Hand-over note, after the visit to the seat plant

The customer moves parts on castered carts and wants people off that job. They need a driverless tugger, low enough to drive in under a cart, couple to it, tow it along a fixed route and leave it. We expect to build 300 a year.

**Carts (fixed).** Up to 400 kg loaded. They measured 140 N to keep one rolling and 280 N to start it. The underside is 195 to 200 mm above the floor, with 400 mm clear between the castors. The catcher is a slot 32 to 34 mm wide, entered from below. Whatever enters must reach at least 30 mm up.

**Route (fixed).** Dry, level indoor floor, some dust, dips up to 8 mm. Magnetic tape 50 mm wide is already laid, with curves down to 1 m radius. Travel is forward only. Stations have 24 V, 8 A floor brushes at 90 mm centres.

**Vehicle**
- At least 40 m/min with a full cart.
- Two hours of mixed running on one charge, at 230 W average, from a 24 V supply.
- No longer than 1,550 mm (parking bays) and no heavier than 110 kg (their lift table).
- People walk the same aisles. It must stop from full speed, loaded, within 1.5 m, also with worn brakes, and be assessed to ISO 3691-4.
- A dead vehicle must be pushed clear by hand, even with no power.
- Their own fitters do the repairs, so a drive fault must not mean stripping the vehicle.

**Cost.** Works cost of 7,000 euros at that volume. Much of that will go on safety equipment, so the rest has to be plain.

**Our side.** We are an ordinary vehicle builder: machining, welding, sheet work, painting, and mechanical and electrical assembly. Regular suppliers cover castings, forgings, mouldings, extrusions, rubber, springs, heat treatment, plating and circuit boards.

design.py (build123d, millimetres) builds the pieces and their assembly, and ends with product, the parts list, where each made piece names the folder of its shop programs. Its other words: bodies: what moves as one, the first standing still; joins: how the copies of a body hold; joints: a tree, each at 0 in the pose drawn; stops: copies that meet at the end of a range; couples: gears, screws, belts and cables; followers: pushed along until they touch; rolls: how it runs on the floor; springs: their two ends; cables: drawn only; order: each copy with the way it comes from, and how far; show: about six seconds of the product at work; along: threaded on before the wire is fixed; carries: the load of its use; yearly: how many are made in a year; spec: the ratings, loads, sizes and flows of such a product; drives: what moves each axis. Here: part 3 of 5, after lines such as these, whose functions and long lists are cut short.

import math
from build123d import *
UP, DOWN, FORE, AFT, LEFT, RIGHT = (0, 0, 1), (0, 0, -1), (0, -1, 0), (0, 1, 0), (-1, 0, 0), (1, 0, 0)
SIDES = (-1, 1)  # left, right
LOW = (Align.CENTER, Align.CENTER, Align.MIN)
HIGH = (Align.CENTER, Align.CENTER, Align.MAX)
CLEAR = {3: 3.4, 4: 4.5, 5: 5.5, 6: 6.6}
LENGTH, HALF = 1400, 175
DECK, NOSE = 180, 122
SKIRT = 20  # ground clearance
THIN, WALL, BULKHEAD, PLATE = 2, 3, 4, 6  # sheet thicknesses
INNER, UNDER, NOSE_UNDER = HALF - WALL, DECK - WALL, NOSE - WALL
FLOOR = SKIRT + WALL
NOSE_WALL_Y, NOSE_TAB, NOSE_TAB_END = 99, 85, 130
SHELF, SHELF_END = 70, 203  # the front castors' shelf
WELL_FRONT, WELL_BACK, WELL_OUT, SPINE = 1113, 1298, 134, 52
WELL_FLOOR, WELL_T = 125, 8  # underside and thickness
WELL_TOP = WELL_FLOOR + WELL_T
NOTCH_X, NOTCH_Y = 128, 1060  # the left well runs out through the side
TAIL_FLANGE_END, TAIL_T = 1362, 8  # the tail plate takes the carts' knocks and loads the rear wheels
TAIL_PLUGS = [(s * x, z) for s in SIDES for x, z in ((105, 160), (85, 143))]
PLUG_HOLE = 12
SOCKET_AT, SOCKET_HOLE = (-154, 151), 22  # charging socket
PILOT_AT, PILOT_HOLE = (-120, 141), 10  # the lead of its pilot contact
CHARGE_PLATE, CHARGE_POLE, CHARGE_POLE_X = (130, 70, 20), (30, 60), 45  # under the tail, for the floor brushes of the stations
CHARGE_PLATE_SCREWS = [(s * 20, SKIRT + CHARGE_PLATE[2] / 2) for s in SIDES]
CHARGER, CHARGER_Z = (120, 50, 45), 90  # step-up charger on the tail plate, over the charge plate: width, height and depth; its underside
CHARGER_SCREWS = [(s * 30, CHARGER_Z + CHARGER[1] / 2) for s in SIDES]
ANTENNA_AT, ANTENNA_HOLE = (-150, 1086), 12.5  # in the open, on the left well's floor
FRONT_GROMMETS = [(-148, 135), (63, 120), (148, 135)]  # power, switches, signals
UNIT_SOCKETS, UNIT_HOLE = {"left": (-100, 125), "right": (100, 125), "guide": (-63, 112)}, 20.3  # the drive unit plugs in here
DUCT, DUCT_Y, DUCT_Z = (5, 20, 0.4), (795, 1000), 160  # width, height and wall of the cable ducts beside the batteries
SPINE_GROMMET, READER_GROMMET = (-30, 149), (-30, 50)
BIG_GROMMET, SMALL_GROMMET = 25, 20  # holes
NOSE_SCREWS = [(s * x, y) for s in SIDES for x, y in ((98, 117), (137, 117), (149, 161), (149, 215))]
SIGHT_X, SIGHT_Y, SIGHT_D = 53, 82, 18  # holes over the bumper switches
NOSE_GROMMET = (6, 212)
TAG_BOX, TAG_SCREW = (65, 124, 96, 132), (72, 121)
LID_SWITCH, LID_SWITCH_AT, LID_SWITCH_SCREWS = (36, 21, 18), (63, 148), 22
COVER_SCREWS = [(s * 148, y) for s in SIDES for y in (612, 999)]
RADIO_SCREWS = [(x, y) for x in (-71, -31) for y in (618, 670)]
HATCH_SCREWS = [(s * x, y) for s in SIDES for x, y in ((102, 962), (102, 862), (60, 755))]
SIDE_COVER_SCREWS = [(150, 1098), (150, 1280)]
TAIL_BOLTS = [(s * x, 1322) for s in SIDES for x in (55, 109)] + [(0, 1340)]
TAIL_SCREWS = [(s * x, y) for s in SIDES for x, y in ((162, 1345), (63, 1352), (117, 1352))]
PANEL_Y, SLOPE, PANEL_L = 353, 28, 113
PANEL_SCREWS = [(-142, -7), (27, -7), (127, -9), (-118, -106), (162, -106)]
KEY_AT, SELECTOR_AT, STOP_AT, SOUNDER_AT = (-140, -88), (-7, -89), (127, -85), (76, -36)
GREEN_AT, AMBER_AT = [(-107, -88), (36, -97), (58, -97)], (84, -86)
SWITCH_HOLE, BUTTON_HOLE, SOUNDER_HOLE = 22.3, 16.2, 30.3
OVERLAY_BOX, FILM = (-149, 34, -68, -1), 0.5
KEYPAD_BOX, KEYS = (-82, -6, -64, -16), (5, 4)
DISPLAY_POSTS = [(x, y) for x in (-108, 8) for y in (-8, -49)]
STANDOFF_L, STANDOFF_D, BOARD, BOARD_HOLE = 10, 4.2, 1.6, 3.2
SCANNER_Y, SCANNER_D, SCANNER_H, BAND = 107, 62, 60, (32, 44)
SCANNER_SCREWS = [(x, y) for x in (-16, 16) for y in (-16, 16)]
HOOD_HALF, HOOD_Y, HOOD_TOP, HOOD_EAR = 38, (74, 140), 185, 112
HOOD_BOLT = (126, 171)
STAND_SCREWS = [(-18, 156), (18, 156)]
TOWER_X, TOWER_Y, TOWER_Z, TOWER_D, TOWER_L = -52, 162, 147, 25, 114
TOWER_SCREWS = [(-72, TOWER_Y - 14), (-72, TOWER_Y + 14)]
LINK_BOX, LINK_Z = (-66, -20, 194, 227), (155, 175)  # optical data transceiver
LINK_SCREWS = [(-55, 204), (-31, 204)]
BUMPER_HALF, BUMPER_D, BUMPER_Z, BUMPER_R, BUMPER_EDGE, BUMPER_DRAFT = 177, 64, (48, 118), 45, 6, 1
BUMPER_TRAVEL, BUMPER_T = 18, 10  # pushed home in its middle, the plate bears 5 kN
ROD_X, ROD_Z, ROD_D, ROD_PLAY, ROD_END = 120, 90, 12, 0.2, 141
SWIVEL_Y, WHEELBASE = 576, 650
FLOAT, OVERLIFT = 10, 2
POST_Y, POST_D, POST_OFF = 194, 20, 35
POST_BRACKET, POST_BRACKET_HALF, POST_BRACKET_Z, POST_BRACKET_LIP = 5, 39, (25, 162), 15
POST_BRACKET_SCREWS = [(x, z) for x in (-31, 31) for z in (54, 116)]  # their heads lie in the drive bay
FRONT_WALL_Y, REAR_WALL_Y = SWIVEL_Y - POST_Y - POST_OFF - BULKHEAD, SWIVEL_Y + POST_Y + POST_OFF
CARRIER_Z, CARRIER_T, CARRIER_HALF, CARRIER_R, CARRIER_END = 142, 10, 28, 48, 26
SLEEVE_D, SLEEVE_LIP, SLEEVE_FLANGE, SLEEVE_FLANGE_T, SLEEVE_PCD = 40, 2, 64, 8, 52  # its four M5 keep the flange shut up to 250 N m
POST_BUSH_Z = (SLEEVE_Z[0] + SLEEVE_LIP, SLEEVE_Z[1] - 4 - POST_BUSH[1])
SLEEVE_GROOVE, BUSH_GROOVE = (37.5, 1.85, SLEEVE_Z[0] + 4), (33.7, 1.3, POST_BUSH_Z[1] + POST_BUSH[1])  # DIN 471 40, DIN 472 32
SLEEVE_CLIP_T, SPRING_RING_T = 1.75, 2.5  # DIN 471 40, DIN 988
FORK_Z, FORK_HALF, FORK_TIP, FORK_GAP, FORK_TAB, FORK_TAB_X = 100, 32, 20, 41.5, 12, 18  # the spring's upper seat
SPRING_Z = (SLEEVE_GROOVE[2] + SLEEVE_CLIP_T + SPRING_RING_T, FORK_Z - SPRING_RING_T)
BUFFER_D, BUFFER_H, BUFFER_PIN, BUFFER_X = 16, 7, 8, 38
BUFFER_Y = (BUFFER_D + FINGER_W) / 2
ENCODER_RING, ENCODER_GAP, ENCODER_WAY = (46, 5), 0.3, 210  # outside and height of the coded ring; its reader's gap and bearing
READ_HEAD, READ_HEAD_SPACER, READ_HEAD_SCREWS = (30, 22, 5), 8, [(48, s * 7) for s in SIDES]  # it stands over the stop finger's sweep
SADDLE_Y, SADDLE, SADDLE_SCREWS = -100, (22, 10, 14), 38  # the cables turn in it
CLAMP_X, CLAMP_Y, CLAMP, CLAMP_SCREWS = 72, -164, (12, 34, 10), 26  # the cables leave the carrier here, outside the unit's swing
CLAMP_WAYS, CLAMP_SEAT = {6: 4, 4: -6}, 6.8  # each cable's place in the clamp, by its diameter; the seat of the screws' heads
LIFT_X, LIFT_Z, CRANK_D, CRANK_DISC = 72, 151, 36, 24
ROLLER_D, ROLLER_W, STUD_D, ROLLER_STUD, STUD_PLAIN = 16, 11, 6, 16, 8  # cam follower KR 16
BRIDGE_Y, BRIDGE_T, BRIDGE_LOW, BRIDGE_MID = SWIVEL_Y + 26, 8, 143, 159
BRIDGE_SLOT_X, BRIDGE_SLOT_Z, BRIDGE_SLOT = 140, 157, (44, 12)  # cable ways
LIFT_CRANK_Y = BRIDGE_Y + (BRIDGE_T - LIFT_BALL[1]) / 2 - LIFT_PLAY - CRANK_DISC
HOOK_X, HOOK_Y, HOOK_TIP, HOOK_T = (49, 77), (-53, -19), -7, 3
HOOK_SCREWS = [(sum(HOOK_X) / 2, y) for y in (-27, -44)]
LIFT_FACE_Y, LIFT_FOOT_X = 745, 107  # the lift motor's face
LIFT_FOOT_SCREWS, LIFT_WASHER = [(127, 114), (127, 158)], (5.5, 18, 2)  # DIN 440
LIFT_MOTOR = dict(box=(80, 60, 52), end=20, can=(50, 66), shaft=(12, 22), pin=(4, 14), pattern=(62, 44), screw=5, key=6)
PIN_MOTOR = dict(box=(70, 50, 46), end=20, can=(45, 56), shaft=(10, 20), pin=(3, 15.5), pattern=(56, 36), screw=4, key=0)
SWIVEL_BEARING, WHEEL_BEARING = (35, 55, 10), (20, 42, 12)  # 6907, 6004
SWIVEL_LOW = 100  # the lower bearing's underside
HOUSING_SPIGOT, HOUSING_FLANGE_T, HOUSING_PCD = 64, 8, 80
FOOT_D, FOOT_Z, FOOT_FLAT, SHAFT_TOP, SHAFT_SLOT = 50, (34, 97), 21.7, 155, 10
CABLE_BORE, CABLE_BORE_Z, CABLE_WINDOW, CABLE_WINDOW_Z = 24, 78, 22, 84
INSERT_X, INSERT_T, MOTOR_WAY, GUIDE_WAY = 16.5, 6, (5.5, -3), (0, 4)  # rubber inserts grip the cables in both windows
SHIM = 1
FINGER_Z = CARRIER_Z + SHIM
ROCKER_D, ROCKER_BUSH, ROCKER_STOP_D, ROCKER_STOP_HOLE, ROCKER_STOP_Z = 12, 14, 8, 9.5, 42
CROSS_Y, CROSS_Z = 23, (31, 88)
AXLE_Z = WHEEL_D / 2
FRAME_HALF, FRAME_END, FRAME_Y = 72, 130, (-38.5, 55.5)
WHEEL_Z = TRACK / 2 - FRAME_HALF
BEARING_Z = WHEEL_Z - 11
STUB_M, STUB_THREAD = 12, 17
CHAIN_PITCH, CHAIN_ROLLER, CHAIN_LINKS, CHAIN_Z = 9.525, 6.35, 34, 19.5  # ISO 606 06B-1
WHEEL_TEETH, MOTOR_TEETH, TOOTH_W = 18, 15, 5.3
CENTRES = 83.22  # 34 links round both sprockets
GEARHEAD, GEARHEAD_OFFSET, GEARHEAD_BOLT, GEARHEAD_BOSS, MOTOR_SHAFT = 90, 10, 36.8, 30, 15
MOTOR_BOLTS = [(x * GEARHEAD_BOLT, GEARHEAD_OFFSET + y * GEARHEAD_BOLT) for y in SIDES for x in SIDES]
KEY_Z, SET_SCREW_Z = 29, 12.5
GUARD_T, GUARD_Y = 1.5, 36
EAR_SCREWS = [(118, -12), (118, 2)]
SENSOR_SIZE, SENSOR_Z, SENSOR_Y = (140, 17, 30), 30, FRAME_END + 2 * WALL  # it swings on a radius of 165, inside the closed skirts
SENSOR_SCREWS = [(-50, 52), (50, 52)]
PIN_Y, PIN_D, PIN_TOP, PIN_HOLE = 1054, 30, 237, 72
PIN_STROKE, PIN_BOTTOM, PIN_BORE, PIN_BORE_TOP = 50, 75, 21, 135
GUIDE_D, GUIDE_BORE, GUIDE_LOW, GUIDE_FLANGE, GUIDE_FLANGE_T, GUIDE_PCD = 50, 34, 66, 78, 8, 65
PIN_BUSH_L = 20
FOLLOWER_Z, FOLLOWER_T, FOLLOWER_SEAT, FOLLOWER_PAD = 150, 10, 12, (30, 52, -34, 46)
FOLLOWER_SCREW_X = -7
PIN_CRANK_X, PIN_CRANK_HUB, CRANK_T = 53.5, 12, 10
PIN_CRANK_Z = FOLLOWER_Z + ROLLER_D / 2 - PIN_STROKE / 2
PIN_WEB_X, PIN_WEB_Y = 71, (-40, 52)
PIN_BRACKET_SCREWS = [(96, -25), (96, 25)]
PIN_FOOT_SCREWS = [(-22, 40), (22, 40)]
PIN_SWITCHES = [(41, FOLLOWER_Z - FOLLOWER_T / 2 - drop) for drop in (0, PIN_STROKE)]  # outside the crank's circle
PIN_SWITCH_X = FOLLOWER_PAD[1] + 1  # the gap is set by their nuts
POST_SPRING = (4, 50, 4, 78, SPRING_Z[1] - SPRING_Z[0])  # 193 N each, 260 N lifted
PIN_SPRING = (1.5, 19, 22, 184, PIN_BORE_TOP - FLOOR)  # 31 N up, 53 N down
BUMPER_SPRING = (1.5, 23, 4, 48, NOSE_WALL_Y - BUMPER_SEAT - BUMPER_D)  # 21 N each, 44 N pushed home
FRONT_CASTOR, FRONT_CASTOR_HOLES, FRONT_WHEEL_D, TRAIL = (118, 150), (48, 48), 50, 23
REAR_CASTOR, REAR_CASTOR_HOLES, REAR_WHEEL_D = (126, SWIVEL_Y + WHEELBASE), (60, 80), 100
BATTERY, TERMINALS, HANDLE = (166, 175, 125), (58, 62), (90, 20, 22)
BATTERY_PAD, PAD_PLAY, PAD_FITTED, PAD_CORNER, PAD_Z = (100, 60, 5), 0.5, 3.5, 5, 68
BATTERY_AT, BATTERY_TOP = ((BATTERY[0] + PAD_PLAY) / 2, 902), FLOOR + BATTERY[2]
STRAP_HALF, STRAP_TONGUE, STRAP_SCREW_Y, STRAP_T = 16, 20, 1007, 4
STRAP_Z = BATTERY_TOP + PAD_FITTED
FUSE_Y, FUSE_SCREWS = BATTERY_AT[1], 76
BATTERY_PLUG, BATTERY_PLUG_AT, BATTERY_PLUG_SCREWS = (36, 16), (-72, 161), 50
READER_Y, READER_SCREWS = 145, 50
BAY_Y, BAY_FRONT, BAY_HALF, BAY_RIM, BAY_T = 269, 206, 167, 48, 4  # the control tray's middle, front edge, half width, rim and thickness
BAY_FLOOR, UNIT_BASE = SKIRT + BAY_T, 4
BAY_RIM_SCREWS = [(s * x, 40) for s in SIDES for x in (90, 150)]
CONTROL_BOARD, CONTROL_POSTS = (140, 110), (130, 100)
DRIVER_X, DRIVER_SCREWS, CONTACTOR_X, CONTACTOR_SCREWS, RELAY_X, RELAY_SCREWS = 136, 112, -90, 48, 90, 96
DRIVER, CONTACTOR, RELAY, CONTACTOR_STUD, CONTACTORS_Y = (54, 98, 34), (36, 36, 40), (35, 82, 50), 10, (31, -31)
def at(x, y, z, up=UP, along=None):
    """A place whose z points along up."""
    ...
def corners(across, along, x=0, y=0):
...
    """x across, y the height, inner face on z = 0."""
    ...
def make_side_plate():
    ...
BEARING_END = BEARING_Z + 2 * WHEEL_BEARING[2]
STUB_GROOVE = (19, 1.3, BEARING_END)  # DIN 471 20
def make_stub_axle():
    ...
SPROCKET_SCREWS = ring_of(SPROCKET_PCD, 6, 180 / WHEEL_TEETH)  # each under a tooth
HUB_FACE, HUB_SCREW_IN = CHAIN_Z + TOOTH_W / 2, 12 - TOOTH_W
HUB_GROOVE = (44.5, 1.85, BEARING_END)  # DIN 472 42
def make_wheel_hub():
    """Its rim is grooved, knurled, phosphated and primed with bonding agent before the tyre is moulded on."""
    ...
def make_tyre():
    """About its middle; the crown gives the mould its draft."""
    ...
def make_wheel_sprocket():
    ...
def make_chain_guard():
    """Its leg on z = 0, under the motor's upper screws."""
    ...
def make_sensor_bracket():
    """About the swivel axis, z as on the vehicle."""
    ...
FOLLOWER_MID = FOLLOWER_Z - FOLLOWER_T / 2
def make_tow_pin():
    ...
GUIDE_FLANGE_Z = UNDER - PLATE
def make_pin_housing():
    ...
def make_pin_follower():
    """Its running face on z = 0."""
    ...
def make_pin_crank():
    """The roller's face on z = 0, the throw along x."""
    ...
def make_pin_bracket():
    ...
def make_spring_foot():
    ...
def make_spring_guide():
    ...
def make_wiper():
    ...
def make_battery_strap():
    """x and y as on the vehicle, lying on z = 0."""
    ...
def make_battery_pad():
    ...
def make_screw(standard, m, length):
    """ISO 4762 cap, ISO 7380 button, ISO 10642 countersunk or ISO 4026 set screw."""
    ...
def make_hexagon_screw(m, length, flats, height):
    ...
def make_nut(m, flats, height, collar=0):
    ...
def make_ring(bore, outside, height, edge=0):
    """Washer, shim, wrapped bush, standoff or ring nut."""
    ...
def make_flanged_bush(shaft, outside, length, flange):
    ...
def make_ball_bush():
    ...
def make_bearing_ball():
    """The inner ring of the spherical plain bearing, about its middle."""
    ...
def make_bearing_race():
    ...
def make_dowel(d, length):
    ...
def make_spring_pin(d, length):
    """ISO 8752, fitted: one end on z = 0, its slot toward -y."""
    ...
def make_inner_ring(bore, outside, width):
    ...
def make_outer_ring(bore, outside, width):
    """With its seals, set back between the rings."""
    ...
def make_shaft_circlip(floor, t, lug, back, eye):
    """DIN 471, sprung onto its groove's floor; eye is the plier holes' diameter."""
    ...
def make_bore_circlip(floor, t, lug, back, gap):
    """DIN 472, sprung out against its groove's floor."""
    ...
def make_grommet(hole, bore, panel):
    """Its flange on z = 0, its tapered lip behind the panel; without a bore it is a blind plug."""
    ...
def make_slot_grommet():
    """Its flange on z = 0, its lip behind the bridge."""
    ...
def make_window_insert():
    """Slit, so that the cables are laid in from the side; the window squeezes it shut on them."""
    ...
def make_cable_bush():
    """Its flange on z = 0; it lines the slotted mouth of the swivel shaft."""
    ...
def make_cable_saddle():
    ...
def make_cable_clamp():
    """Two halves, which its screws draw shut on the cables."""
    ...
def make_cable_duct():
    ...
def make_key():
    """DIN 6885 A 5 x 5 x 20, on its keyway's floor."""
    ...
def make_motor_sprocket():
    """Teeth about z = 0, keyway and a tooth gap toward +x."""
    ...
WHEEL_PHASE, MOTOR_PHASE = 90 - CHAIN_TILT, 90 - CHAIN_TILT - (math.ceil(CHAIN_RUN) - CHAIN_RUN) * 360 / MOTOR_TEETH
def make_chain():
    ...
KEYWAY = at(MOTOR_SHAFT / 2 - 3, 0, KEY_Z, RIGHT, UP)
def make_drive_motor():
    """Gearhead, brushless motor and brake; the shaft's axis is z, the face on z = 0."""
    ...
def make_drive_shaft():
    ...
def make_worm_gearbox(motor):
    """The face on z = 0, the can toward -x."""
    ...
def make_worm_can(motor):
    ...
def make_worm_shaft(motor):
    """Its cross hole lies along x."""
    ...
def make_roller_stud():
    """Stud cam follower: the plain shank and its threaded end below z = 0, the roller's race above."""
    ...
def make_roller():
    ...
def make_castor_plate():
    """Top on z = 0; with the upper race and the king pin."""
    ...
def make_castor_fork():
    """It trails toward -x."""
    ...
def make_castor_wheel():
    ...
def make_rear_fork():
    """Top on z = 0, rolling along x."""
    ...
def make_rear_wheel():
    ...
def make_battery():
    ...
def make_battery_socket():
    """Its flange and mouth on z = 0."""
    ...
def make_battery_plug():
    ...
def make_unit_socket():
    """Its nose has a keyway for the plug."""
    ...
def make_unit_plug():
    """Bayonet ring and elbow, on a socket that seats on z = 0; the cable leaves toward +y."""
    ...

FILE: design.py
def make_antenna():
    """Seats on z = 0, with a hollow M12 stud."""
    with BuildPart() as antenna:
        add(make_cap(36, 0, 20, 8))
        Cylinder(6, WELL_T + 6, align=HIGH)
    return antenna.part


def make_flanged_box(width, length, height, apart, studs=()):
    """A case on a base with two holes for M4: motor driver, contactor, safety relay or fuse holder."""
    with BuildPart() as unit:
        with BuildSketch():
            RectangleRounded(width, apart + 12, 3)
        extrude(amount=UNIT_BASE)
        with BuildSketch():
            RectangleRounded(width, length, 2)
        extrude(amount=height)
        chamfer(unit.edges().group_by(Axis.Z)[-1], 1)
        for x, y in studs:
            with Locations((x, y, height)):
                Cylinder(4, 8, align=LOW)
        holes(CLEAR[4], [(0, s * apart / 2) for s in SIDES])
    return unit.part


def make_motor_driver():
    with BuildPart() as driver:
        add(make_flanged_box(*DRIVER, DRIVER_SCREWS))
        with Locations((0, 0, DRIVER[2])):
            with GridLocations(7, 0, 7, 1):
                Box(4, 50, 16, mode=Mode.SUBTRACT)  # cooling fins
    return driver.part


def make_box_unit(x0, x1, y0, y1, z0, z1, screws=(), hole=4, depth=None):
    """A sealed case, with holes from z = 0."""
    with BuildPart() as unit:
        with BuildSketch(Plane.XY.offset(z0)):
            patch(x0, x1, y0, y1, min(3, (x1 - x0) / 8))
        extrude(amount=z1 - z0)
        if screws:
            holes(hole, screws, depth)
    return unit.part


def make_lid_switch():
    """Its back on z = 0; it looks toward -y."""
    width, depth, height = LID_SWITCH
    return make_box_unit(-width / 2, width / 2, -2 * height / 3, height / 3, 0, depth, pair(LID_SWITCH_SCREWS), CLEAR[4])


READ_HEAD_NOSE = ENCODER_RING[0] / 2 + ENCODER_GAP


def make_read_head():
    """About the ring's axis, which it faces from +x; its underside on z = 0."""
    length, width, height = READ_HEAD
    return make_box_unit(READ_HEAD_NOSE, READ_HEAD_NOSE + length, -width / 2, width / 2, 0, height, READ_HEAD_SCREWS, CLEAR[3])


def make_charge_plate():
    """Its back on y = 0, its underside on z = 0; the poles lie flush behind a ramp."""
    width, length, height = CHARGE_PLATE
    with BuildPart() as plate:
        block(-width / 2, width / 2, -length, 0, 0, height)
        chamfer(plate.edges().group_by(Axis.Z)[0].sort_by(Axis.Y)[0], 4)
        with BuildSketch():
            with Locations(*pair(2 * CHARGE_POLE_X, y=2 - length / 2)):
                RectangleRounded(*(size + 1 for size in CHARGE_POLE), 3.5)
                RectangleRounded(*CHARGE_POLE, 3, mode=Mode.SUBTRACT)
        extrude(amount=1, mode=Mode.SUBTRACT)
        holes(5, [at(x, 0, z - SKIRT, AFT) for x, z in CHARGE_PLATE_SCREWS], 12)
    return plate.part


def make_guide_sensor():
    """Its back on y = 0, its underside on z = 0."""
    length, depth, height = SENSOR_SIZE
    with BuildPart() as sensor:
        block(-length / 2, length / 2, -depth, 0, 0, height)
        fillet(sensor.edges().filter_by(Axis.Z).group_by(Axis.Y)[0], 12)
        with Locations(*[at(x, -depth, z - SENSOR_Z, FORE) for x, z in SENSOR_SCREWS]):
            CounterBoreHole(CLEAR[3] / 2, 3.2, depth - 13)
    return sensor.part


def make_scanner_part(low, high, d):
    """Window, amber band or cap of the laser scanner."""
    with BuildPart() as part:
        with Locations((0, 0, low)):
            Cylinder(d / 2, high - low, align=LOW)
        chamfer(part.edges().filter_by(GeomType.CIRCLE), 0.6)
        if not low:
            Cylinder(SCANNER_D / 2, 6, align=LOW)
            holes(3, SCANNER_SCREWS, 8)
    return part.part


def make_tower_base():
    """Seats on z = 0, with a hollow M8 stud."""
    with BuildPart() as base:
        revolve(half_section(stepped(-9, (8, 0), (TOWER_D, 36))), Axis.Z)
        holes(4, [at(0, -TOWER_D / 2, 18, FORE)], 1.5)  # the screw that holds the lenses lies here
    return base.part


def make_tower_lenses():
    tier = (TOWER_L - 36 - 6) / 3
    with BuildPart() as lenses:
        revolve(half_section(stepped(36, (TOWER_D, TOWER_L), edge=1)), Axis.Z)
        for k in range(1, 4):
            groove(TOWER_D - 1.2, 0.8, 36 + k * tier, TOWER_D + 2)
        add(make_cap(6, TOWER_L, TOWER_L + 1.5, 1.2))  # the end cap's screw
    return lenses.part


def make_barrel(*steps, start, pocket=None):
    """The round body of a panel part that seats on z = 0; pocket: diameter and floor of the room for its button."""
    with BuildPart() as body:
        revolve(half_section(stepped(start, *steps, edge=0.4)), Axis.Z)
        if pocket:
            with Locations((0, 0, pocket[1])):
                Cylinder(pocket[0] / 2, steps[-1][1] - pocket[1], align=LOW, mode=Mode.SUBTRACT)
    return body.part


def make_cap(d, low, high, edge):
    with BuildPart() as cap:
        with Locations((0, 0, low)):
            Cylinder(d / 2, high - low, align=LOW)
        fillet(cap.edges().group_by(Axis.Z)[-1], edge)
    return cap.part


def make_sounder():
    with BuildPart() as sounder:
        add(make_barrel((30, 0), (58, 8), start=-16))  # flat, to pass under a cart
        chamfer(sounder.edges().filter_by(GeomType.CIRCLE).group_by(Axis.Z)[-1], 0.2)
        with Locations((0, 0, 8)):
            Cylinder(20, 2, mode=Mode.SUBTRACT)
            with PolarLocations(12, 8):
                Hole(2, 4)
            Hole(2, 4)
    return sounder.part


def make_contacts(top, depth, blocks):
    """The coupling and contact blocks behind a 22 mm switch."""
    with BuildPart() as contacts:
        with Locations((0, 0, top)):
            Box(29.5, 29.5, 6, align=HIGH)
            with GridLocations(10, 0, blocks, 1):
                Box(9.7, 38, depth + top, align=HIGH)
    return contacts.part


def make_stop_body():
    with BuildPart() as body:
        add(make_barrel((22, 0), (37, 12), start=-13, pocket=(18.2, 5)))
        block(-7, 7, -20, -16.5, 4, 9, Mode.SUBTRACT)  # the window that shows whether it is latched
    return body.part


def make_transceiver():
    (_, x1, y0, y1), height = LINK_BOX, LINK_Z[1] - LINK_Z[0]
    with BuildPart() as unit:
        add(make_box_unit(*LINK_BOX, 0, height, LINK_SCREWS, 4, 7))
        with Locations((x1 - 5, y0 + 5, height), (x1 - 5, y1 - 5, height)):
            add(make_cap(5, 0, 1.2, 1))  # its cover's screws
    return unit.part


def make_stop_head():
    with BuildPart() as head:
        add(make_cap(40, 20, 39, 8))
        fillet(head.edges().group_by(Axis.Z)[0], 1.5)
        with Locations((0, 0, 5)):
            Cylinder(9, 20, align=LOW)
        with Locations((0, 0, 39)):
            Cylinder(9, 1.4, mode=Mode.SUBTRACT)
    return head.part


def make_key_lock():
    with BuildPart() as lock:
        add(make_cap(19, 2, 10.5, 0.6))
        with BuildSketch(Plane.YZ):
            patch(-4, 4, 10, 20)
            patch(-11, 11, 16, 36, 7)
            with Locations((0, 31)):
                Circle(2.5, mode=Mode.SUBTRACT)
        extrude(amount=1, both=True)
    return lock.part


def make_selector_handle():
    with BuildPart() as handle:
        add(make_cap(23, 2, 12, 1))
        with BuildSketch(Plane.XY.offset(11)):
            SlotOverall(26, 7, rotation=90)
        extrude(amount=11)
    return handle.part


def make_keypad():
    x0, x1, y0, y1 = KEYPAD_BOX
    pitch = ((x1 - x0) / KEYS[0], (y1 - y0) / KEYS[1])
    with BuildPart() as keypad:
        with BuildSketch():
            patch(*KEYPAD_BOX, 1)
        extrude(amount=0.6)
        with BuildSketch():
            with Locations(((x0 + x1) / 2, (y0 + y1) / 2)):
                with GridLocations(*pitch, *KEYS):
                    RectangleRounded(pitch[0] - 3, pitch[1] - 2.5, 1.5)
        extrude(amount=1.4)
    return keypad.part


def make_limit_switch():
    """Seats behind the wall on z = 0, its M12 barrel toward +z."""
    with BuildPart() as switch:
        Box(49, 17.5, 24, align=HIGH)
        Cylinder(6, 16, align=LOW)
        Hole(4.05, BUMPER_TRAVEL + 2)
    return switch.part


def make_charge_socket():
    with BuildPart() as socket:
        with BuildSketch():
            RectangleRounded(32, 34, 3)
        extrude(amount=16)
        Cylinder(SOCKET_HOLE / 2, 20, align=HIGH)
        block(-12, 12, -14, 3, 8, 16, Mode.SUBTRACT)  # the plug's mouth
        holes(4, [(x, -7, 8) for x in (-6.5, 6.5)], 18)  # female poles, set back 6 in the insulator
        holes(2, [(0, -1, 8)], 12)  # the pilot contact
        block(-16, 16, 5, 5.6, 15.4, 16, Mode.SUBTRACT)  # the joint of its terminal cover
        with Locations(*[(x, 11.5, 16) for x in (-9.5, 9.5)]):
            add(make_cap(5.5, 0, 1.5, 1.2))  # that cover's screws
    return socket.part


# Places
TILT = math.radians(SLOPE)
PANEL_UP = (0, -math.sin(TILT), math.cos(TILT))
PANEL = at(0, PANEL_Y, DECK, PANEL_UP)
SWIVEL, PIN, ON_NOSE = at(0, SWIVEL_Y, 0), at(0, PIN_Y, 0), at(0, 0, NOSE)
DRIVE = [at(s * FRAME_HALF, SWIVEL_Y, AXLE_Z, (s, 0, 0), (0, s, 0)) for s in SIDES]
WHEELS = [side * Rot(0, 0, WHEEL_PHASE) for side in DRIVE]
MOTORS = [side * Pos(CENTRES, 0, 0) for side in DRIVE]
SHAFTS = [motor * Rot(0, 0, MOTOR_PHASE) for motor in MOTORS]
POSTS = [at(0, SWIVEL_Y + s * POST_Y, 0, UP, (-s, 0, 0)) for s in SIDES]
READ_HEAD_AT = SWIVEL * Pos(0, 0, CARRIER_Z + READ_HEAD_SPACER) * Rot(0, 0, ENCODER_WAY)
LIFT_BEARING_AT = at(LIFT_X, BRIDGE_Y + BRIDGE_T / 2, LIFT_Z, AFT)
LIFT = at(LIFT_X, LIFT_CRANK_Y, LIFT_Z, AFT, LEFT)
LIFT_MOTOR_AT = at(LIFT_X, LIFT_FACE_Y, LIFT_Z, FORE, UP)
PIN_MOTOR_AT = at(PIN_WEB_X + WALL, PIN_Y, PIN_CRANK_Z, LEFT, UP)
PIN_CRANK_AT = at(PIN_CRANK_X, PIN_Y, PIN_CRANK_Z, LEFT, UP)
ROLLERS = [LIFT * at(FLOAT, 0, 0, DOWN), PIN_CRANK_AT * Pos(PIN_STROKE / 2, 0, 0)]
FRONT_CASTORS = [at(s * FRONT_CASTOR[0], FRONT_CASTOR[1], SHELF, UP, FORE) for s in SIDES]
REAR_CASTORS = [at(s * REAR_CASTOR[0], REAR_CASTOR[1], WELL_FLOOR, UP, FORE) for s in SIDES]
LIMITS = [at(s * SIGHT_X, NOSE_WALL_Y + WALL, ROD_Z, FORE) for s in SIDES]
SCANNER, TOWER = at(0, SCANNER_Y, NOSE), at(TOWER_X, TOWER_Y, TOWER_Z, LEFT)
SOCKET = at(SOCKET_AT[0], WELL_BACK, SOCKET_AT[1], FORE)
BUTTONS = [PANEL * Pos(*p) for p in GREEN_AT + [AMBER_AT]]
KEY, SELECTOR, STOP, SOUNDER = (PANEL * Pos(*p) for p in (KEY_AT, SELECTOR_AT, STOP_AT, SOUNDER_AT))
UNIT_PLUGS = [at(x, FRONT_WALL_Y + BULKHEAD, z, AFT) for x, z in UNIT_SOCKETS.values()]
LID_SWITCH_PLACE = at(LID_SWITCH_AT[0], FRONT_WALL_Y + BULKHEAD, LID_SWITCH_AT[1], AFT)
BATTERY_SOCKET, ANTENNA = at(BATTERY_PLUG_AT[0], REAR_WALL_Y, BATTERY_PLUG_AT[1], FORE), at(*ANTENNA_AT, WELL_TOP)
DUCT_X, BOARD_Z = INNER - DUCT[0] / 2, SKIRT + STANDOFF_L

PADS = [*[at(s * INNER, BATTERY_AT[1], PAD_Z, (-s, 0, 0)) for s in SIDES],
        *[at(s * BATTERY_AT[0], BATTERY_AT[1] + way * (BATTERY[1] / 2 + PAD_PLAY + BATTERY_PAD[2]), PAD_Z, (0, -way, 0)) for way in SIDES for s in SIDES], at(0, FUSE_Y, STRAP_Z, DOWN, AFT)]
# Self-clinching nuts, each with the sheet that it is pressed into
CLINCHED = {
    "Cover nut": [
        *[("Nose bulkhead-1" if y < NOSE_TAB_END else "Right side-1" if x > 0 else "Left side-1", at(x, y, NOSE_UNDER - WALL, DOWN)) for x, y in NOSE_SCREWS],
        *[("Right side-1" if x > 0 else "Left side-1", at(x, y, UNDER - WALL, DOWN)) for x, y in COVER_SCREWS + SIDE_COVER_SCREWS],
        *[("Tail bulkhead-1", at(x, y, UNDER - WALL, DOWN)) for x, y in TAIL_SCREWS],
        *[("Nose deck-1", at(x, y, NOSE_UNDER, DOWN)) for x, y in STAND_SCREWS + TOWER_SCREWS + [TAG_SCREW]],
        *[("Transceiver bracket-1", at(x, y, NOSE + THIN)) for x, y in LINK_SCREWS]],
    "Bracket nut": [
        *[("Scanner stand-1", at(s * (HOOD_HALF - 2 * THIN), *HOOD_BOLT, (-s, 0, 0))) for s in SIDES],
        *[("Lift bracket-1", at(x, REAR_WALL_Y - WALL, z, FORE)) for x, z in LIFT_FOOT_SCREWS],
        *[("Pin bracket-1", PIN * at(x, y, GUIDE_FLANGE_Z - WALL, DOWN)) for x, y in PIN_BRACKET_SCREWS],
        *[("Pin bracket-1", PIN * at(PIN_WEB_X + WALL, y, z, RIGHT)) for y, z in PIN_FOOT_SCREWS],
        ("Battery tray-1", at(0, STRAP_SCREW_Y, STRAP_Z - WALL, DOWN))],
    "Bolt nut": [("Tail bulkhead-1", at(x, y, UNDER - WALL, DOWN)) for x, y in TAIL_BOLTS],
}

if __name__ == "__main__":
    cover_screw, bracket_screw = make_screw("ISO10642", 4, 8), make_screw("ISO7380", 4, 8)
    board_screw, bolt = make_screw("ISO7380", 3, 8), make_screw("ISO7380", 5, 10)
    set_screw, standoff = make_screw("ISO4026", 5, 6), make_ring(3, STANDOFF_D, STANDOFF_L)
    spine_wall, side_plate, cross_plate = make_spine_wall(), make_side_plate(), make_cross_plate()
    chain, hub, wheel_sprocket, motor_sprocket = make_chain(), make_wheel_hub(), make_wheel_sprocket(), make_motor_sprocket()
    big_grommet, small_grommet = make_grommet(BIG_GROMMET, 19, BULKHEAD), make_grommet(SMALL_GROMMET, 15, WALL)
    wheel_bearings = [side * Pos(0, 0, BEARING_Z + k * WHEEL_BEARING[2]) for side in DRIVE for k in range(2)]
    swivel_bearings = [SWIVEL * Pos(0, 0, z) for z in (SWIVEL_LOW, CARRIER_Z - SWIVEL_BEARING[2])]
    post_ends = [at(0, 0, POST_BRACKET_Z[1]), at(0, 0, POST_BRACKET_Z[0], DOWN)]
    switch_nut, button_body = make_ring(22, 28.6, 5), make_barrel((16, 0), (21, 7), start=-30, pocket=(17.1, 3))
    button_cap, button_nut = make_cap(17, 3, 11, 1.5), make_ring(16, 20, 4)

    assembly = Compound(children=[
        at(-HALF, 0, 0) * make_left_side(),  # Left side-1
        at(HALF, 0, 0) * make_right_side(),  # Right side-1
        at(0, NOSE_WALL_Y, 0) * make_nose_bulkhead(),  # Nose bulkhead-1
        at(0, FRONT_WALL_Y, 0, FORE) * make_front_bulkhead(),  # Front bulkhead-1
        at(0, BRIDGE_Y, 0, FORE) * make_bridge(),  # Bridge-1
        at(0, REAR_WALL_Y, 0, FORE) * make_rear_bulkhead(),  # Rear bulkhead-1
        at(0, REAR_WALL_Y + BULKHEAD, 0) * make_battery_tray(),  # Battery tray-1
        at(0, WELL_FRONT - WALL, 0, FORE) * make_pin_bulkhead(),  # Pin bulkhead-1
        at(0, PIN_Y, UNDER) * make_pin_plate(),  # Pin plate-1
        at(0, REAR_CASTOR[1], WELL_TOP) * make_well_floor(),  # Well floor-1
        at(-NOTCH_X, NOTCH_Y, WELL_TOP) * make_notch_wall(),  # Notch wall-1
        *[at(x, WELL_FRONT, 0, RIGHT) * spine_wall for x in (WALL - SPINE, SPINE)],  # Spine wall
        at(0, WELL_BACK, 0) * make_tail_bulkhead(),  # Tail bulkhead-1
        at(0, LENGTH - TAIL_T, 0, FORE) * make_tail_plate(),  # Tail plate-1
        PANEL * Pos(0, 0, -THIN) * make_panel_frame(),  # Panel frame-1
        *[at(x, FRONT_WALL_Y, z, FORE) * big_grommet for x, z in FRONT_GROMMETS],  # Bulkhead grommet
        *[at(x, y, z, FORE) * small_grommet for y, (x, z) in ((SHELF_END - WALL, READER_GROMMET), (WELL_FRONT - WALL, SPINE_GROMMET), (WELL_BACK, SPINE_GROMMET))],  # Grommet
        *[at(x, WELL_BACK, z, FORE) * make_grommet(PLUG_HOLE, 0, WALL) for x, z in TAIL_PLUGS],  # Blind grommet
        *[at(s * BRIDGE_SLOT_X, BRIDGE_Y, BRIDGE_SLOT_Z, FORE) * make_slot_grommet() for s in SIDES],  # Slot grommet
        at(PILOT_AT[0], WELL_BACK, PILOT_AT[1], FORE) * make_grommet(PILOT_HOLE, 6, WALL),  # Pilot grommet-1
        *[at(s * DUCT_X, DUCT_Y[0], DUCT_Z, AFT) * make_cable_duct() for s in SIDES],  # Cable duct
        *[place * make_unit_socket() for place in UNIT_PLUGS],  # Unit socket
        *[place * make_nut(20, 24, 3) for place in UNIT_PLUGS],  # Unit socket nut
        *[place * make_unit_plug() for place in UNIT_PLUGS],  # Unit plug

        *[side * side_plate for side in DRIVE],  # Side plate
        *[SWIVEL * at(0, s * CROSS_Y, 0, (0, -s, 0), (s, 0, 0)) * cross_plate for s in SIDES],  # Cross plate
        *[SWIVEL * at(0, s * CROSS_Y, AXLE_Z, (0, -s, 0)) * make_flanged_bush(ROCKER_D, ROCKER_BUSH, 7, 20) for s in SIDES],  # Rocker bush
        *[side * make_stub_axle() for side in DRIVE],  # Stub axle
        *[side * at(0, 0, 0, DOWN) * make_nut(STUB_M, 18, 10.8, 3.6) for side in DRIVE],  # Axle nut
        *[wheel * hub for wheel in WHEELS],  # Wheel hub
        *[wheel * Pos(0, 0, WHEEL_Z) * make_tyre() for wheel in WHEELS],  # Tyre
        *[place * make_inner_ring(*WHEEL_BEARING) for place in wheel_bearings],  # Wheel bearing inner
        *[place * make_outer_ring(*WHEEL_BEARING) for place in wheel_bearings],  # Wheel bearing outer
        *[wheel * Pos(0, 0, BEARING_END) * make_bore_circlip(HUB_GROOVE[0], 1.75, 5.9, 4.1, 7.1) for wheel in WHEELS],  # Hub circlip
        *[side * Pos(0, 0, BEARING_END) * make_shaft_circlip(STUB_GROOVE[0], 1.2, 4, 2.6, 2) for side in DRIVE],  # Axle circlip
        *[wheel * Pos(0, 0, CHAIN_Z) * wheel_sprocket for wheel in WHEELS],  # Wheel sprocket
        *[wheel * at(x, y, HUB_FACE - TOOTH_W, DOWN) * make_screw("ISO4762", 4, 12) for wheel in WHEELS for x, y in SPROCKET_SCREWS],  # Sprocket screw
        *[motor * make_drive_motor() for motor in MOTORS],  # Drive motor
        *[shaft * make_drive_shaft() for shaft in SHAFTS],  # Drive motor shaft
        *[shaft * KEYWAY * make_key() for shaft in SHAFTS],  # Shaft key
        *[shaft * Pos(0, 0, CHAIN_Z) * motor_sprocket for shaft in SHAFTS],  # Motor sprocket
        *[shaft * at(x, y, CHAIN_Z + SET_SCREW_Z, way) * set_screw for shaft in SHAFTS for x, y, way in ((MOTOR_SHAFT / 2 + 8, 0, RIGHT), (0, MOTOR_SHAFT / 2 + 6, AFT))],  # Sprocket set screw
        *[side * Pos(0, 0, CHAIN_Z) * chain for side in DRIVE],  # Chain
        *[side * Pos(0, 0, PLATE) * make_chain_guard() for side in DRIVE],  # Chain guard
        *[motor * Pos(x, y, PLATE + GUARD_T * (y > 0)) * make_hexagon_screw(6, 16, 10, 4) for motor in MOTORS for x, y in MOTOR_BOLTS],  # Motor screw
        SWIVEL * make_sensor_bracket(),  # Sensor bracket-1
        *[SWIVEL * at(s * (FRAME_HALF + PLATE + WALL), -x, AXLE_Z + y, (s, 0, 0)) * bracket_screw for s in SIDES for x, y in EAR_SCREWS],  # Sensor bracket screw
        SWIVEL * Pos(0, -SENSOR_Y, SENSOR_Z) * make_guide_sensor(),  # Guide sensor-1
        *[SWIVEL * at(x, -SENSOR_Y - 13, z, FORE) * make_screw("ISO4762", 3, 16) for x, z in SENSOR_SCREWS],  # Guide sensor screw

        SWIVEL * make_swivel_shaft(),  # Swivel shaft-1
        SWIVEL * at(0, -30, AXLE_Z, AFT) * make_dowel(ROCKER_D, 60),  # Rocker pin-1
        SWIVEL * at(0, -30, ROCKER_STOP_Z, AFT) * make_dowel(ROCKER_STOP_D, 60),  # Rocker stop pin-1
        *[SWIVEL * at(s * INSERT_X, 0, CABLE_WINDOW_Z, (s, 0, 0), (0, s, 0)) * make_window_insert() for s in SIDES],  # Window insert
        SWIVEL * Pos(0, 0, SHAFT_TOP) * make_cable_bush(),  # Cable bush-1
        SWIVEL * make_swivel_housing(),  # Swivel housing-1
        *[place * make_inner_ring(*SWIVEL_BEARING) for place in swivel_bearings],  # Swivel bearing inner
        *[place * make_outer_ring(*SWIVEL_BEARING) for place in swivel_bearings],  # Swivel bearing outer
        *[SWIVEL * Pos(0, 0, z) * make_bore_circlip(HOUSING_GROOVES[0][0], 2, 6.8, 5, 7.8) for z in (SWIVEL_LOW + SWIVEL_BEARING[2], CARRIER_Z - SWIVEL_BEARING[2] - 2)],  # Housing circlip
        SWIVEL * Pos(0, 0, CARRIER_Z) * make_ring(35.1, 45, SHIM),  # Swivel shim-1
        SWIVEL * Pos(0, 0, FINGER_Z) * make_stop_finger(),  # Stop finger-1
        SWIVEL * Pos(0, 0, SWIVEL_GROOVE[2]) * make_shaft_circlip(SWIVEL_GROOVE[0], 1.5, 5.6, 3.9, 2.5),  # Swivel circlip-1
        SWIVEL * Pos(0, 0, CARRIER_Z) * make_carrier(),  # Carrier-1
        *[SWIVEL * Pos(x, y, CARRIER_Z) * make_screw("ISO10642", 5, 16) for x, y in ring_of(HOUSING_PCD, 4, 45)],  # Housing screw
        *[SWIVEL * Pos(s * BUFFER_X, BUFFER_Y, CARRIER_Z - CARRIER_T) * make_dowel(BUFFER_PIN, 20) for s in SIDES],  # Swivel stop pin
        *[SWIVEL * Pos(s * BUFFER_X, BUFFER_Y, CARRIER_Z) * make_ring(BUFFER_PIN, BUFFER_D, BUFFER_H) for s in SIDES],  # Swivel buffer
        SWIVEL * Pos(0, 0, SWIVEL_GROOVE[2] + 1.5) * make_ring(SWIVEL_BEARING[0] + 0.06, *ENCODER_RING, 0.2),  # Encoder ring-1
        READ_HEAD_AT * make_read_head(),  # Encoder head-1
        *[READ_HEAD_AT * Pos(x, y, -READ_HEAD_SPACER) * make_ring(3.2, 6, READ_HEAD_SPACER, 0.2) for x, y in READ_HEAD_SCREWS],  # Encoder spacer
        *[READ_HEAD_AT * Pos(x, y, READ_HEAD[2]) * make_screw("ISO7380", 3, 20) for x, y in READ_HEAD_SCREWS],  # Encoder screw
        *[SWIVEL * Pos(s * CLAMP_X, CLAMP_Y, CARRIER_Z) * make_cable_clamp() for s in SIDES],  # Cable clamp
        *[SWIVEL * Pos(x, y, CARRIER_Z + CLAMP_SEAT) * make_screw("ISO4762", 3, 12) for x, y in CLAMP_HOLES],  # Clamp screw
        SWIVEL * Pos(0, SADDLE_Y, CARRIER_Z) * make_cable_saddle(),  # Cable saddle-1
        *[SWIVEL * Pos(x, y, CARRIER_Z + THIN) * make_screw("ISO7380", 3, 8) for x, y in pair(SADDLE_SCREWS, y=SADDLE_Y)],  # Saddle screw
        SWIVEL * Pos(0, 0, CARRIER_Z) * make_lift_hook(),  # Lift hook-1
        *[SWIVEL * Pos(x, y, CARRIER_Z + HOOK_UNDER + HOOK_T) * make_screw("ISO10642", 6, 30) for x, y in HOOK_SCREWS],  # Hook screw
        *[post * make_sleeve() for post in POSTS],  # Sleeve
        *[SWIVEL * at(x, y, SLEEVE_FLANGE_Z - SLEEVE_FLANGE_T, DOWN) * make_screw("ISO4762", 5, 16) for x, y in SLEEVE_SCREWS],  # Sleeve screw
        *[post * Pos(0, 0, z) * make_ball_bush() for post in POSTS for z in POST_BUSH_Z],  # Post bush
        *[post * Pos(0, 0, POST_BUSH_Z[1] - SPACER_L) * make_bush_spacer() for post in POSTS],  # Bush spacer
        *[post * Pos(0, 0, BUSH_GROOVE[2]) * make_bore_circlip(BUSH_GROOVE[0], 1.2, 5.4, 3.2, 6.6) for post in POSTS],  # Bush circlip
        *[post * Pos(0, 0, SLEEVE_GROOVE[2]) * make_shaft_circlip(SLEEVE_GROOVE[0], SLEEVE_CLIP_T, 6, 4.4, 2.5) for post in POSTS],  # Sleeve circlip
        *[post * Pos(0, 0, SPRING_Z[0] - SPRING_RING_T) * make_ring(SLEEVE_D, SLEEVE_D + 10, SPRING_RING_T) for post in POSTS],  # Lower spring ring
        *[post * Pos(0, 0, SPRING_Z[0]) * make_spring(*POST_SPRING) for post in POSTS],  # Post spring
        *[post * Pos(0, 0, SPRING_Z[1]) * make_ring(SLEEVE_D + 2, SLEEVE_D + 12, SPRING_RING_T) for post in POSTS],  # Upper spring ring
        *[post * make_post() for post in POSTS],  # Post
        POSTS[0] * make_post_bracket(),  # Post bracket-1
        POSTS[1] * make_rear_post_bracket(),  # Rear post bracket-1
        *[post * Pos(0, 0, FORK_Z) * make_spring_fork() for post in POSTS],  # Spring fork
        *[POSTS[0] * end * make_screw("ISO10642", 6, 16) for end in post_ends],  # Post screw
        *[POSTS[1] * end * make_ring(*POST_WASHER) for end in post_ends],  # Slot washer
        *[POSTS[1] * end * Pos(0, 0, POST_WASHER[2]) * make_screw("ISO7380", 6, 16) for end in post_ends],  # Slot screw
        *[at(x, FRONT_WALL_Y + BULKHEAD + POST_BRACKET, z, AFT) * bolt for x, z in POST_BRACKET_SCREWS],  # Front post screw
        *[at(x, REAR_WALL_Y - POST_BRACKET, z, FORE) * bolt for x, z in POST_BRACKET_SCREWS],  # Rear post screw

        LIFT_BEARING_AT * make_bearing_race(),  # Lift bearing outer-1
        LIFT_BEARING_AT * make_bearing_ball(),  # Lift bearing inner-1
        LIFT * make_lift_crank(),  # Lift crank-1
        LIFT * at(0, LIFT_PIN_L / 2, LIFT_PIN_Z, AFT, UP) * make_spring_pin(LIFT_MOTOR["pin"][0], LIFT_PIN_L),  # Lift cross pin-1
        *[place * make_roller_stud() for place in ROLLERS],  # Roller stud
        *[place * make_roller() for place in ROLLERS],  # Roller
        at(0, LIFT_FACE_Y, 0) * make_lift_bracket(),  # Lift bracket-1
        LIFT_MOTOR_AT * make_worm_gearbox(LIFT_MOTOR),  # Lift gearbox-1
        LIFT_MOTOR_AT * make_worm_can(LIFT_MOTOR),  # Lift motor-1
        LIFT_MOTOR_AT * make_worm_shaft(LIFT_MOTOR),  # Lift motor shaft-1
        *[LIFT_MOTOR_AT * Pos(x, y, WALL) * bolt for x, y in motor_holes(LIFT_MOTOR)],  # Lift motor screw
        *[at(x, REAR_WALL_Y + BULKHEAD, z, AFT) * make_ring(*LIFT_WASHER) for x, z in LIFT_FOOT_SCREWS],  # Lift bracket washer
        *[at(x, REAR_WALL_Y + BULKHEAD + LIFT_WASHER[2], z, AFT) * make_screw("ISO7380", 5, 12) for x, z in LIFT_FOOT_SCREWS],  # Lift bracket screw

        PIN * make_pin_housing(),  # Pin housing-1
        *[PIN * Pos(0, 0, z) * make_ring(PIN_D + 0.05, GUIDE_BORE, PIN_BUSH_L, 0.4) for z in (GUIDE_LOW, UNDER - 2 - PIN_BUSH_L)],  # Pin bush
        *[PIN * Pos(x, y, UNDER) * make_screw("ISO10642", 5, 12) for x, y in ring_of(GUIDE_PCD, 4, 45) + PIN_BRACKET_SCREWS],  # Pin plate screw
        PIN * make_tow_pin(),  # Tow pin-1
        PIN * Pos(0, 0, FOLLOWER_Z) * make_pin_follower(),  # Pin follower-1
        PIN * at(FOLLOWER_SCREW_X, 0, FOLLOWER_MID, LEFT) * make_screw("ISO4762", 6, 30),  # Follower screw-1
        PIN * make_pin_bracket(),  # Pin bracket-1
        PIN_MOTOR_AT * make_worm_gearbox(PIN_MOTOR),  # Pin gearbox-1
        PIN_MOTOR_AT * make_worm_can(PIN_MOTOR),  # Pin motor-1
        PIN_MOTOR_AT * Rot(0, 0, 90) * make_worm_shaft(PIN_MOTOR),  # Pin motor shaft-1
        *[PIN_MOTOR_AT * Pos(x, y, WALL) * cover_screw for x, y in motor_holes(PIN_MOTOR)],  # Pin motor screw
        PIN_CRANK_AT * make_pin_crank(),  # Pin crank-1
        PIN_CRANK_AT * at(0, PIN_CRANK_HUB, -CRANK_T / 2, AFT, UP) * make_spring_pin(PIN_MOTOR["pin"][0], 2 * PIN_CRANK_HUB),  # Crank cross pin-1
        ROLLERS[1] * at(0, 0, -CRANK_T, DOWN) * make_nut(STUD_D, 10, 5.2),  # Roller nut-1
        *[PIN * at(PIN_SWITCH_X, y, z, RIGHT) * make_dowel(8, 36) for y, z in PIN_SWITCHES],  # Pin switch
        *[PIN * at(x, y, z, way) * make_nut(8, 13, 3) for y, z in PIN_SWITCHES for x, way in ((PIN_WEB_X, LEFT), (PIN_WEB_X + WALL, RIGHT))],  # Pin switch nut
        PIN * make_spring_foot(),  # Spring foot-1
        *[PIN * at(PIN_WEB_X - WALL, y, z, LEFT) * make_screw("ISO7380", 5, 8) for y, z in PIN_FOOT_SCREWS],  # Spring foot screw
        PIN * Pos(0, 0, FLOOR) * make_spring_guide(),  # Spring guide-1
        PIN * at(0, 0, SKIRT, DOWN) * make_screw("ISO10642", 4, 12),  # Spring guide screw-1
        PIN * Pos(0, 0, FLOOR) * make_spring(*PIN_SPRING),  # Pin spring-1
        PIN * Pos(0, 0, UNDER) * make_wiper(),  # Wiper-1

        at(0, 0, SHELF + WALL) * make_nose_weight(),  # Nose weight-1
        *[place * make_castor_plate() for place in FRONT_CASTORS],  # Castor plate
        *[place * make_castor_fork() for place in FRONT_CASTORS],  # Castor fork
        *[place * make_castor_wheel() for place in FRONT_CASTORS],  # Castor wheel
        *[place * at(x, y, -2, DOWN) * make_screw("ISO7380", 6, 12) for place in FRONT_CASTORS for x, y in corners(*FRONT_CASTOR_HOLES)],  # Castor screw
        *[place * make_rear_fork() for place in REAR_CASTORS],  # Rear fork
        *[place * make_rear_wheel() for place in REAR_CASTORS],  # Rear wheel
        *[place * at(x, y, -2.5, DOWN) * make_screw("ISO7380", 8, 12) for place in REAR_CASTORS for y, x in corners(*REAR_CASTOR_HOLES)],  # Rear fork screw

        at(0, BUMPER_D, 0, FORE) * make_bumper(),  # Bumper-1
        at(0, BUMPER_D, 0, FORE) * make_bumper_plate(),  # Bumper plate-1
        *[at(s * ROD_X, BUMPER_D, ROD_Z, AFT) * make_bumper_rod() for s in SIDES],  # Bumper rod
        *[at(s * ROD_X, BUMPER_D + BUMPER_ROD[-1][1], ROD_Z, AFT) * make_screw("ISO4762", 6, 90) for s in SIDES],  # Bumper screw
        *[at(s * ROD_X, NOSE_WALL_Y, ROD_Z, AFT) * make_bumper_bush() for s in SIDES],  # Bumper bush
        *[at(s * ROD_X, NOSE_WALL_Y + WALL, ROD_Z, AFT) * make_shaft_circlip(BUMPER_BUSH_GROOVE[0], 1.2, 3.9, 2.4, 2) for s in SIDES],  # Bumper circlip
        *[at(s * ROD_X, BUMPER_D, ROD_Z, AFT) * make_spring(*BUMPER_SPRING) for s in SIDES],  # Bumper spring
        *[place * make_limit_switch() for place in LIMITS],  # Bumper switch
        *[place * make_cap(8, 0, NOSE_WALL_Y + WALL - BUMPER_D, 2) for place in LIMITS],  # Bumper switch plunger
        *[place * Pos(0, 0, WALL) * make_nut(12, 17, 3) for place in LIMITS],  # Bumper switch nut

        *[at(s * BATTERY_AT[0], BATTERY_AT[1], FLOOR) * make_battery() for s in SIDES],  # Battery
        *[place * make_battery_pad() for place in PADS],  # Battery pad
        at(0, 0, STRAP_Z) * make_battery_strap(),  # Battery strap-1
        at(0, STRAP_SCREW_Y, STRAP_Z + STRAP_T) * bolt,  # Strap screw-1
        at(0, FUSE_Y, STRAP_Z + STRAP_T) * make_flanged_box(24, 62, 18, FUSE_SCREWS),  # Fuse holder-1
        *[at(0, FUSE_Y + s * FUSE_SCREWS / 2, STRAP_Z + STRAP_T + UNIT_BASE) * bracket_screw for s in SIDES],  # Fuse holder screw
        BATTERY_SOCKET * make_battery_socket(),  # Battery socket-1
        BATTERY_SOCKET * make_battery_plug(),  # Battery plug-1
        *[BATTERY_SOCKET * Pos(x, y, UNIT_BASE) * bracket_screw for x, y in pair(BATTERY_PLUG_SCREWS)],  # Battery socket screw
        SOCKET * make_charge_socket(),  # Charge socket-1
        SOCKET * Pos(0, 0, -WALL - 5) * switch_nut,  # Charge socket nut-1
        at(0, LENGTH - TAIL_T, SKIRT) * make_charge_plate(),  # Charge plate-1
        at(0, LENGTH - TAIL_T, 0, FORE) * make_box_unit(-CHARGER[0] / 2, CHARGER[0] / 2, CHARGER_Z, CHARGER_Z + CHARGER[1], 0, CHARGER[2], CHARGER_SCREWS, 5, 12),  # Charger-1
        *[at(x, LENGTH, z, AFT) * make_screw("ISO10642", 5, 16) for x, z in CHARGER_SCREWS],  # Charger screw

        *[at(x, LENGTH, z, AFT) * make_screw("ISO10642", 5, 16) for x, z in CHARGE_PLATE_SCREWS],  # Charge plate screw
        at(0, BAY_Y, 0) * make_control_tray(),  # Control tray-1
        *[at(x, FRONT_WALL_Y + BULKHEAD, z, AFT) * bolt for x, z in BAY_RIM_SCREWS],  # Tray screw
        *[at(s * DRIVER_X, BAY_Y, BAY_FLOOR) * make_motor_driver() for s in SIDES],  # Motor driver
        *[at(CONTACTOR_X, BAY_Y + y, BAY_FLOOR) * make_flanged_box(*CONTACTOR, CONTACTOR_SCREWS, [(0, s * CONTACTOR_STUD) for s in SIDES]) for y in CONTACTORS_Y],  # Contactor
        at(RELAY_X, BAY_Y, BAY_FLOOR) * make_flanged_box(*RELAY, RELAY_SCREWS),  # Safety relay-1
        *[at(x, BAY_Y + y, BAY_FLOOR + UNIT_BASE) * bracket_screw for x, y in BAY_SCREWS],  # Bay screw
        *[at(x, y, SKIRT) * standoff for x, y in corners(*CONTROL_POSTS, y=BAY_Y)],  # Board standoff
        at(0, BAY_Y, BOARD_Z) * make_control_board(),  # Control board-1
        *[at(x, y, BOARD_Z + BOARD) * board_screw for x, y in corners(*CONTROL_POSTS, y=BAY_Y)],  # Board screw
        at(0, READER_Y, SHELF) * make_box_unit(-40, 40, -35, 35, -26, 0, [(0, s * READER_SCREWS / 2) for s in SIDES], CLEAR[4]),  # Tag reader-1
        *[at(x, y, SHELF - 26, DOWN) * make_screw("ISO4762", 4, 35) for x, y in SHELF_SCREWS[4]],  # Tag reader screw

        ON_NOSE * make_nose_deck(),  # Nose deck-1
        *[at(x, y, NOSE) * cover_screw for x, y in NOSE_SCREWS],  # Nose screw
        at(*NOSE_GROMMET, NOSE) * small_grommet,  # Nose grommet-1
        SCANNER * make_scanner_part(0, BAND[0], SCANNER_D - 2),  # Scanner window-1
        SCANNER * make_scanner_part(*BAND, SCANNER_D + 1),  # Scanner band-1
        SCANNER * make_scanner_part(BAND[1], SCANNER_H, SCANNER_D),  # Scanner cap-1
        *[SCANNER * at(x, y, -WALL, DOWN) * make_screw("ISO7380", 3, 8) for x, y in SCANNER_SCREWS],  # Scanner screw
        ON_NOSE * make_scanner_stand(),  # Scanner stand-1
        ON_NOSE * make_scanner_hood(),  # Scanner hood-1
        *[at(s * HOOD_HALF, *HOOD_BOLT, (s, 0, 0)) * make_screw("ISO4762", 5, 8) for s in SIDES],  # Hood screw
        ON_NOSE * make_tower_bracket(),  # Tower bracket-1
        *[at(x, y, NOSE + t) * make_screw("ISO4762", 4, 8) for t, places in ((THIN, STAND_SCREWS), (WALL, TOWER_SCREWS)) for x, y in places],  # Fitting screw
        TOWER * make_tower_base(),  # Tower base-1
        TOWER * make_tower_lenses(),  # Tower lenses-1
        TOWER * at(0, 0, -WALL, DOWN) * make_nut(8, 13, 4),  # Tower nut-1
        ON_NOSE * make_transceiver_bracket(),  # Transceiver bracket-1
        at(0, 0, LINK_Z[0]) * make_transceiver(),  # Transceiver-1
        *[at(x, y, LINK_Z[0] - THIN, DOWN) * make_screw("ISO7380", 4, 6) for x, y in LINK_SCREWS],  # Transceiver screw
        *[at(x, y, NOSE_UNDER, DOWN) * bracket_screw for x, y in LINK_SCREWS],  # Transceiver bracket screw
        ON_NOSE * make_fleet_tag(),  # Fleet tag-1
        at(*TAG_SCREW, NOSE + THIN) * bracket_screw,  # Tag screw-1

        PANEL * make_panel(),  # Panel-1
        PANEL * make_sill_plate(),  # Sill plate-1
        PANEL * make_overlay(),  # Overlay-1
        PANEL * make_display_filter(),  # Display filter-1
        PANEL * Pos(0, 0, FILM) * make_keypad(),  # Keypad-1
        *[PANEL * at(x, y, 0, DOWN) * standoff for x, y in DISPLAY_POSTS],  # Display standoff
        PANEL * Pos(0, 0, -STANDOFF_L - BOARD) * make_display_board(),  # Display board-1
        *[PANEL * at(x, y, -STANDOFF_L - BOARD, DOWN) * board_screw for x, y in DISPLAY_POSTS],  # Display board screw
        *[PANEL * Pos(x, y, FILM * (k < 2)) * bracket_screw for k, (x, y) in enumerate(PANEL_SCREWS)],  # Panel screw
        KEY * make_barrel((22, 0), (29, 9), start=-13, pocket=(19.2, 2)),  # Key switch-1
        KEY * Rot(0, 0, -20) * make_key_lock(),  # Key switch lock-1
        KEY * Pos(0, 0, -THIN - 5) * switch_nut,  # Key switch nut-1
        KEY * make_contacts(-13, 45, 1),  # Key switch contacts-1
        SELECTOR * make_barrel((22, 0), (29, 9), start=-13, pocket=(23.2, 2)),  # Selector-1
        SELECTOR * Rot(0, 0, 45) * make_selector_handle(),  # Selector handle-1
        SELECTOR * Pos(0, 0, -THIN - 5) * switch_nut,  # Selector nut-1
        SELECTOR * make_contacts(-13, 45, 1),  # Selector contacts-1
        STOP * make_ring(SWITCH_HOLE, 54, 1),  # Stop legend-1
        STOP * Pos(0, 0, 1) * make_stop_body(),  # Stop button-1
        STOP * Pos(0, 0, 1) * make_stop_head(),  # Stop button head-1
        STOP * Pos(0, 0, -THIN - 5) * switch_nut,  # Stop button nut-1
        STOP * make_contacts(-12, 46, 2),  # Stop button contacts-1
        *[place * button_body for place in BUTTONS],  # Button
        *[place * button_cap for place in BUTTONS[:-1]],  # Green lens
        BUTTONS[-1] * button_cap,  # Amber lens-1
        *[place * Pos(0, 0, -THIN - 4) * button_nut for place in BUTTONS],  # Button nut
        SOUNDER * make_sounder(),  # Sounder-1
        SOUNDER * Pos(0, 0, -THIN - 5) * make_ring(30, 37, 5),  # Sounder nut-1

        at(0, 0, DECK) * make_middle_cover(),  # Middle cover-1
        at(0, 0, UNDER) * make_hatch_ledge(),  # Hatch ledge-1
        at(0, 0, DECK) * make_hatch(),  # Hatch-1
        *[at(x, y, DECK) * cover_screw for x, y in HATCH_SCREWS],  # Hatch screw
        at(0, 0, UNDER) * make_box_unit(-79, -23, 613, 678, -20, 0, RADIO_SCREWS, 4, 8),  # Radio-1
        *[at(x, y, DECK) * cover_screw for x, y in RADIO_SCREWS],  # Radio screw
        ANTENNA * make_antenna(),  # Antenna-1
        ANTENNA * at(0, 0, -WELL_T, DOWN) * make_nut(12, 17, 3),  # Antenna nut-1
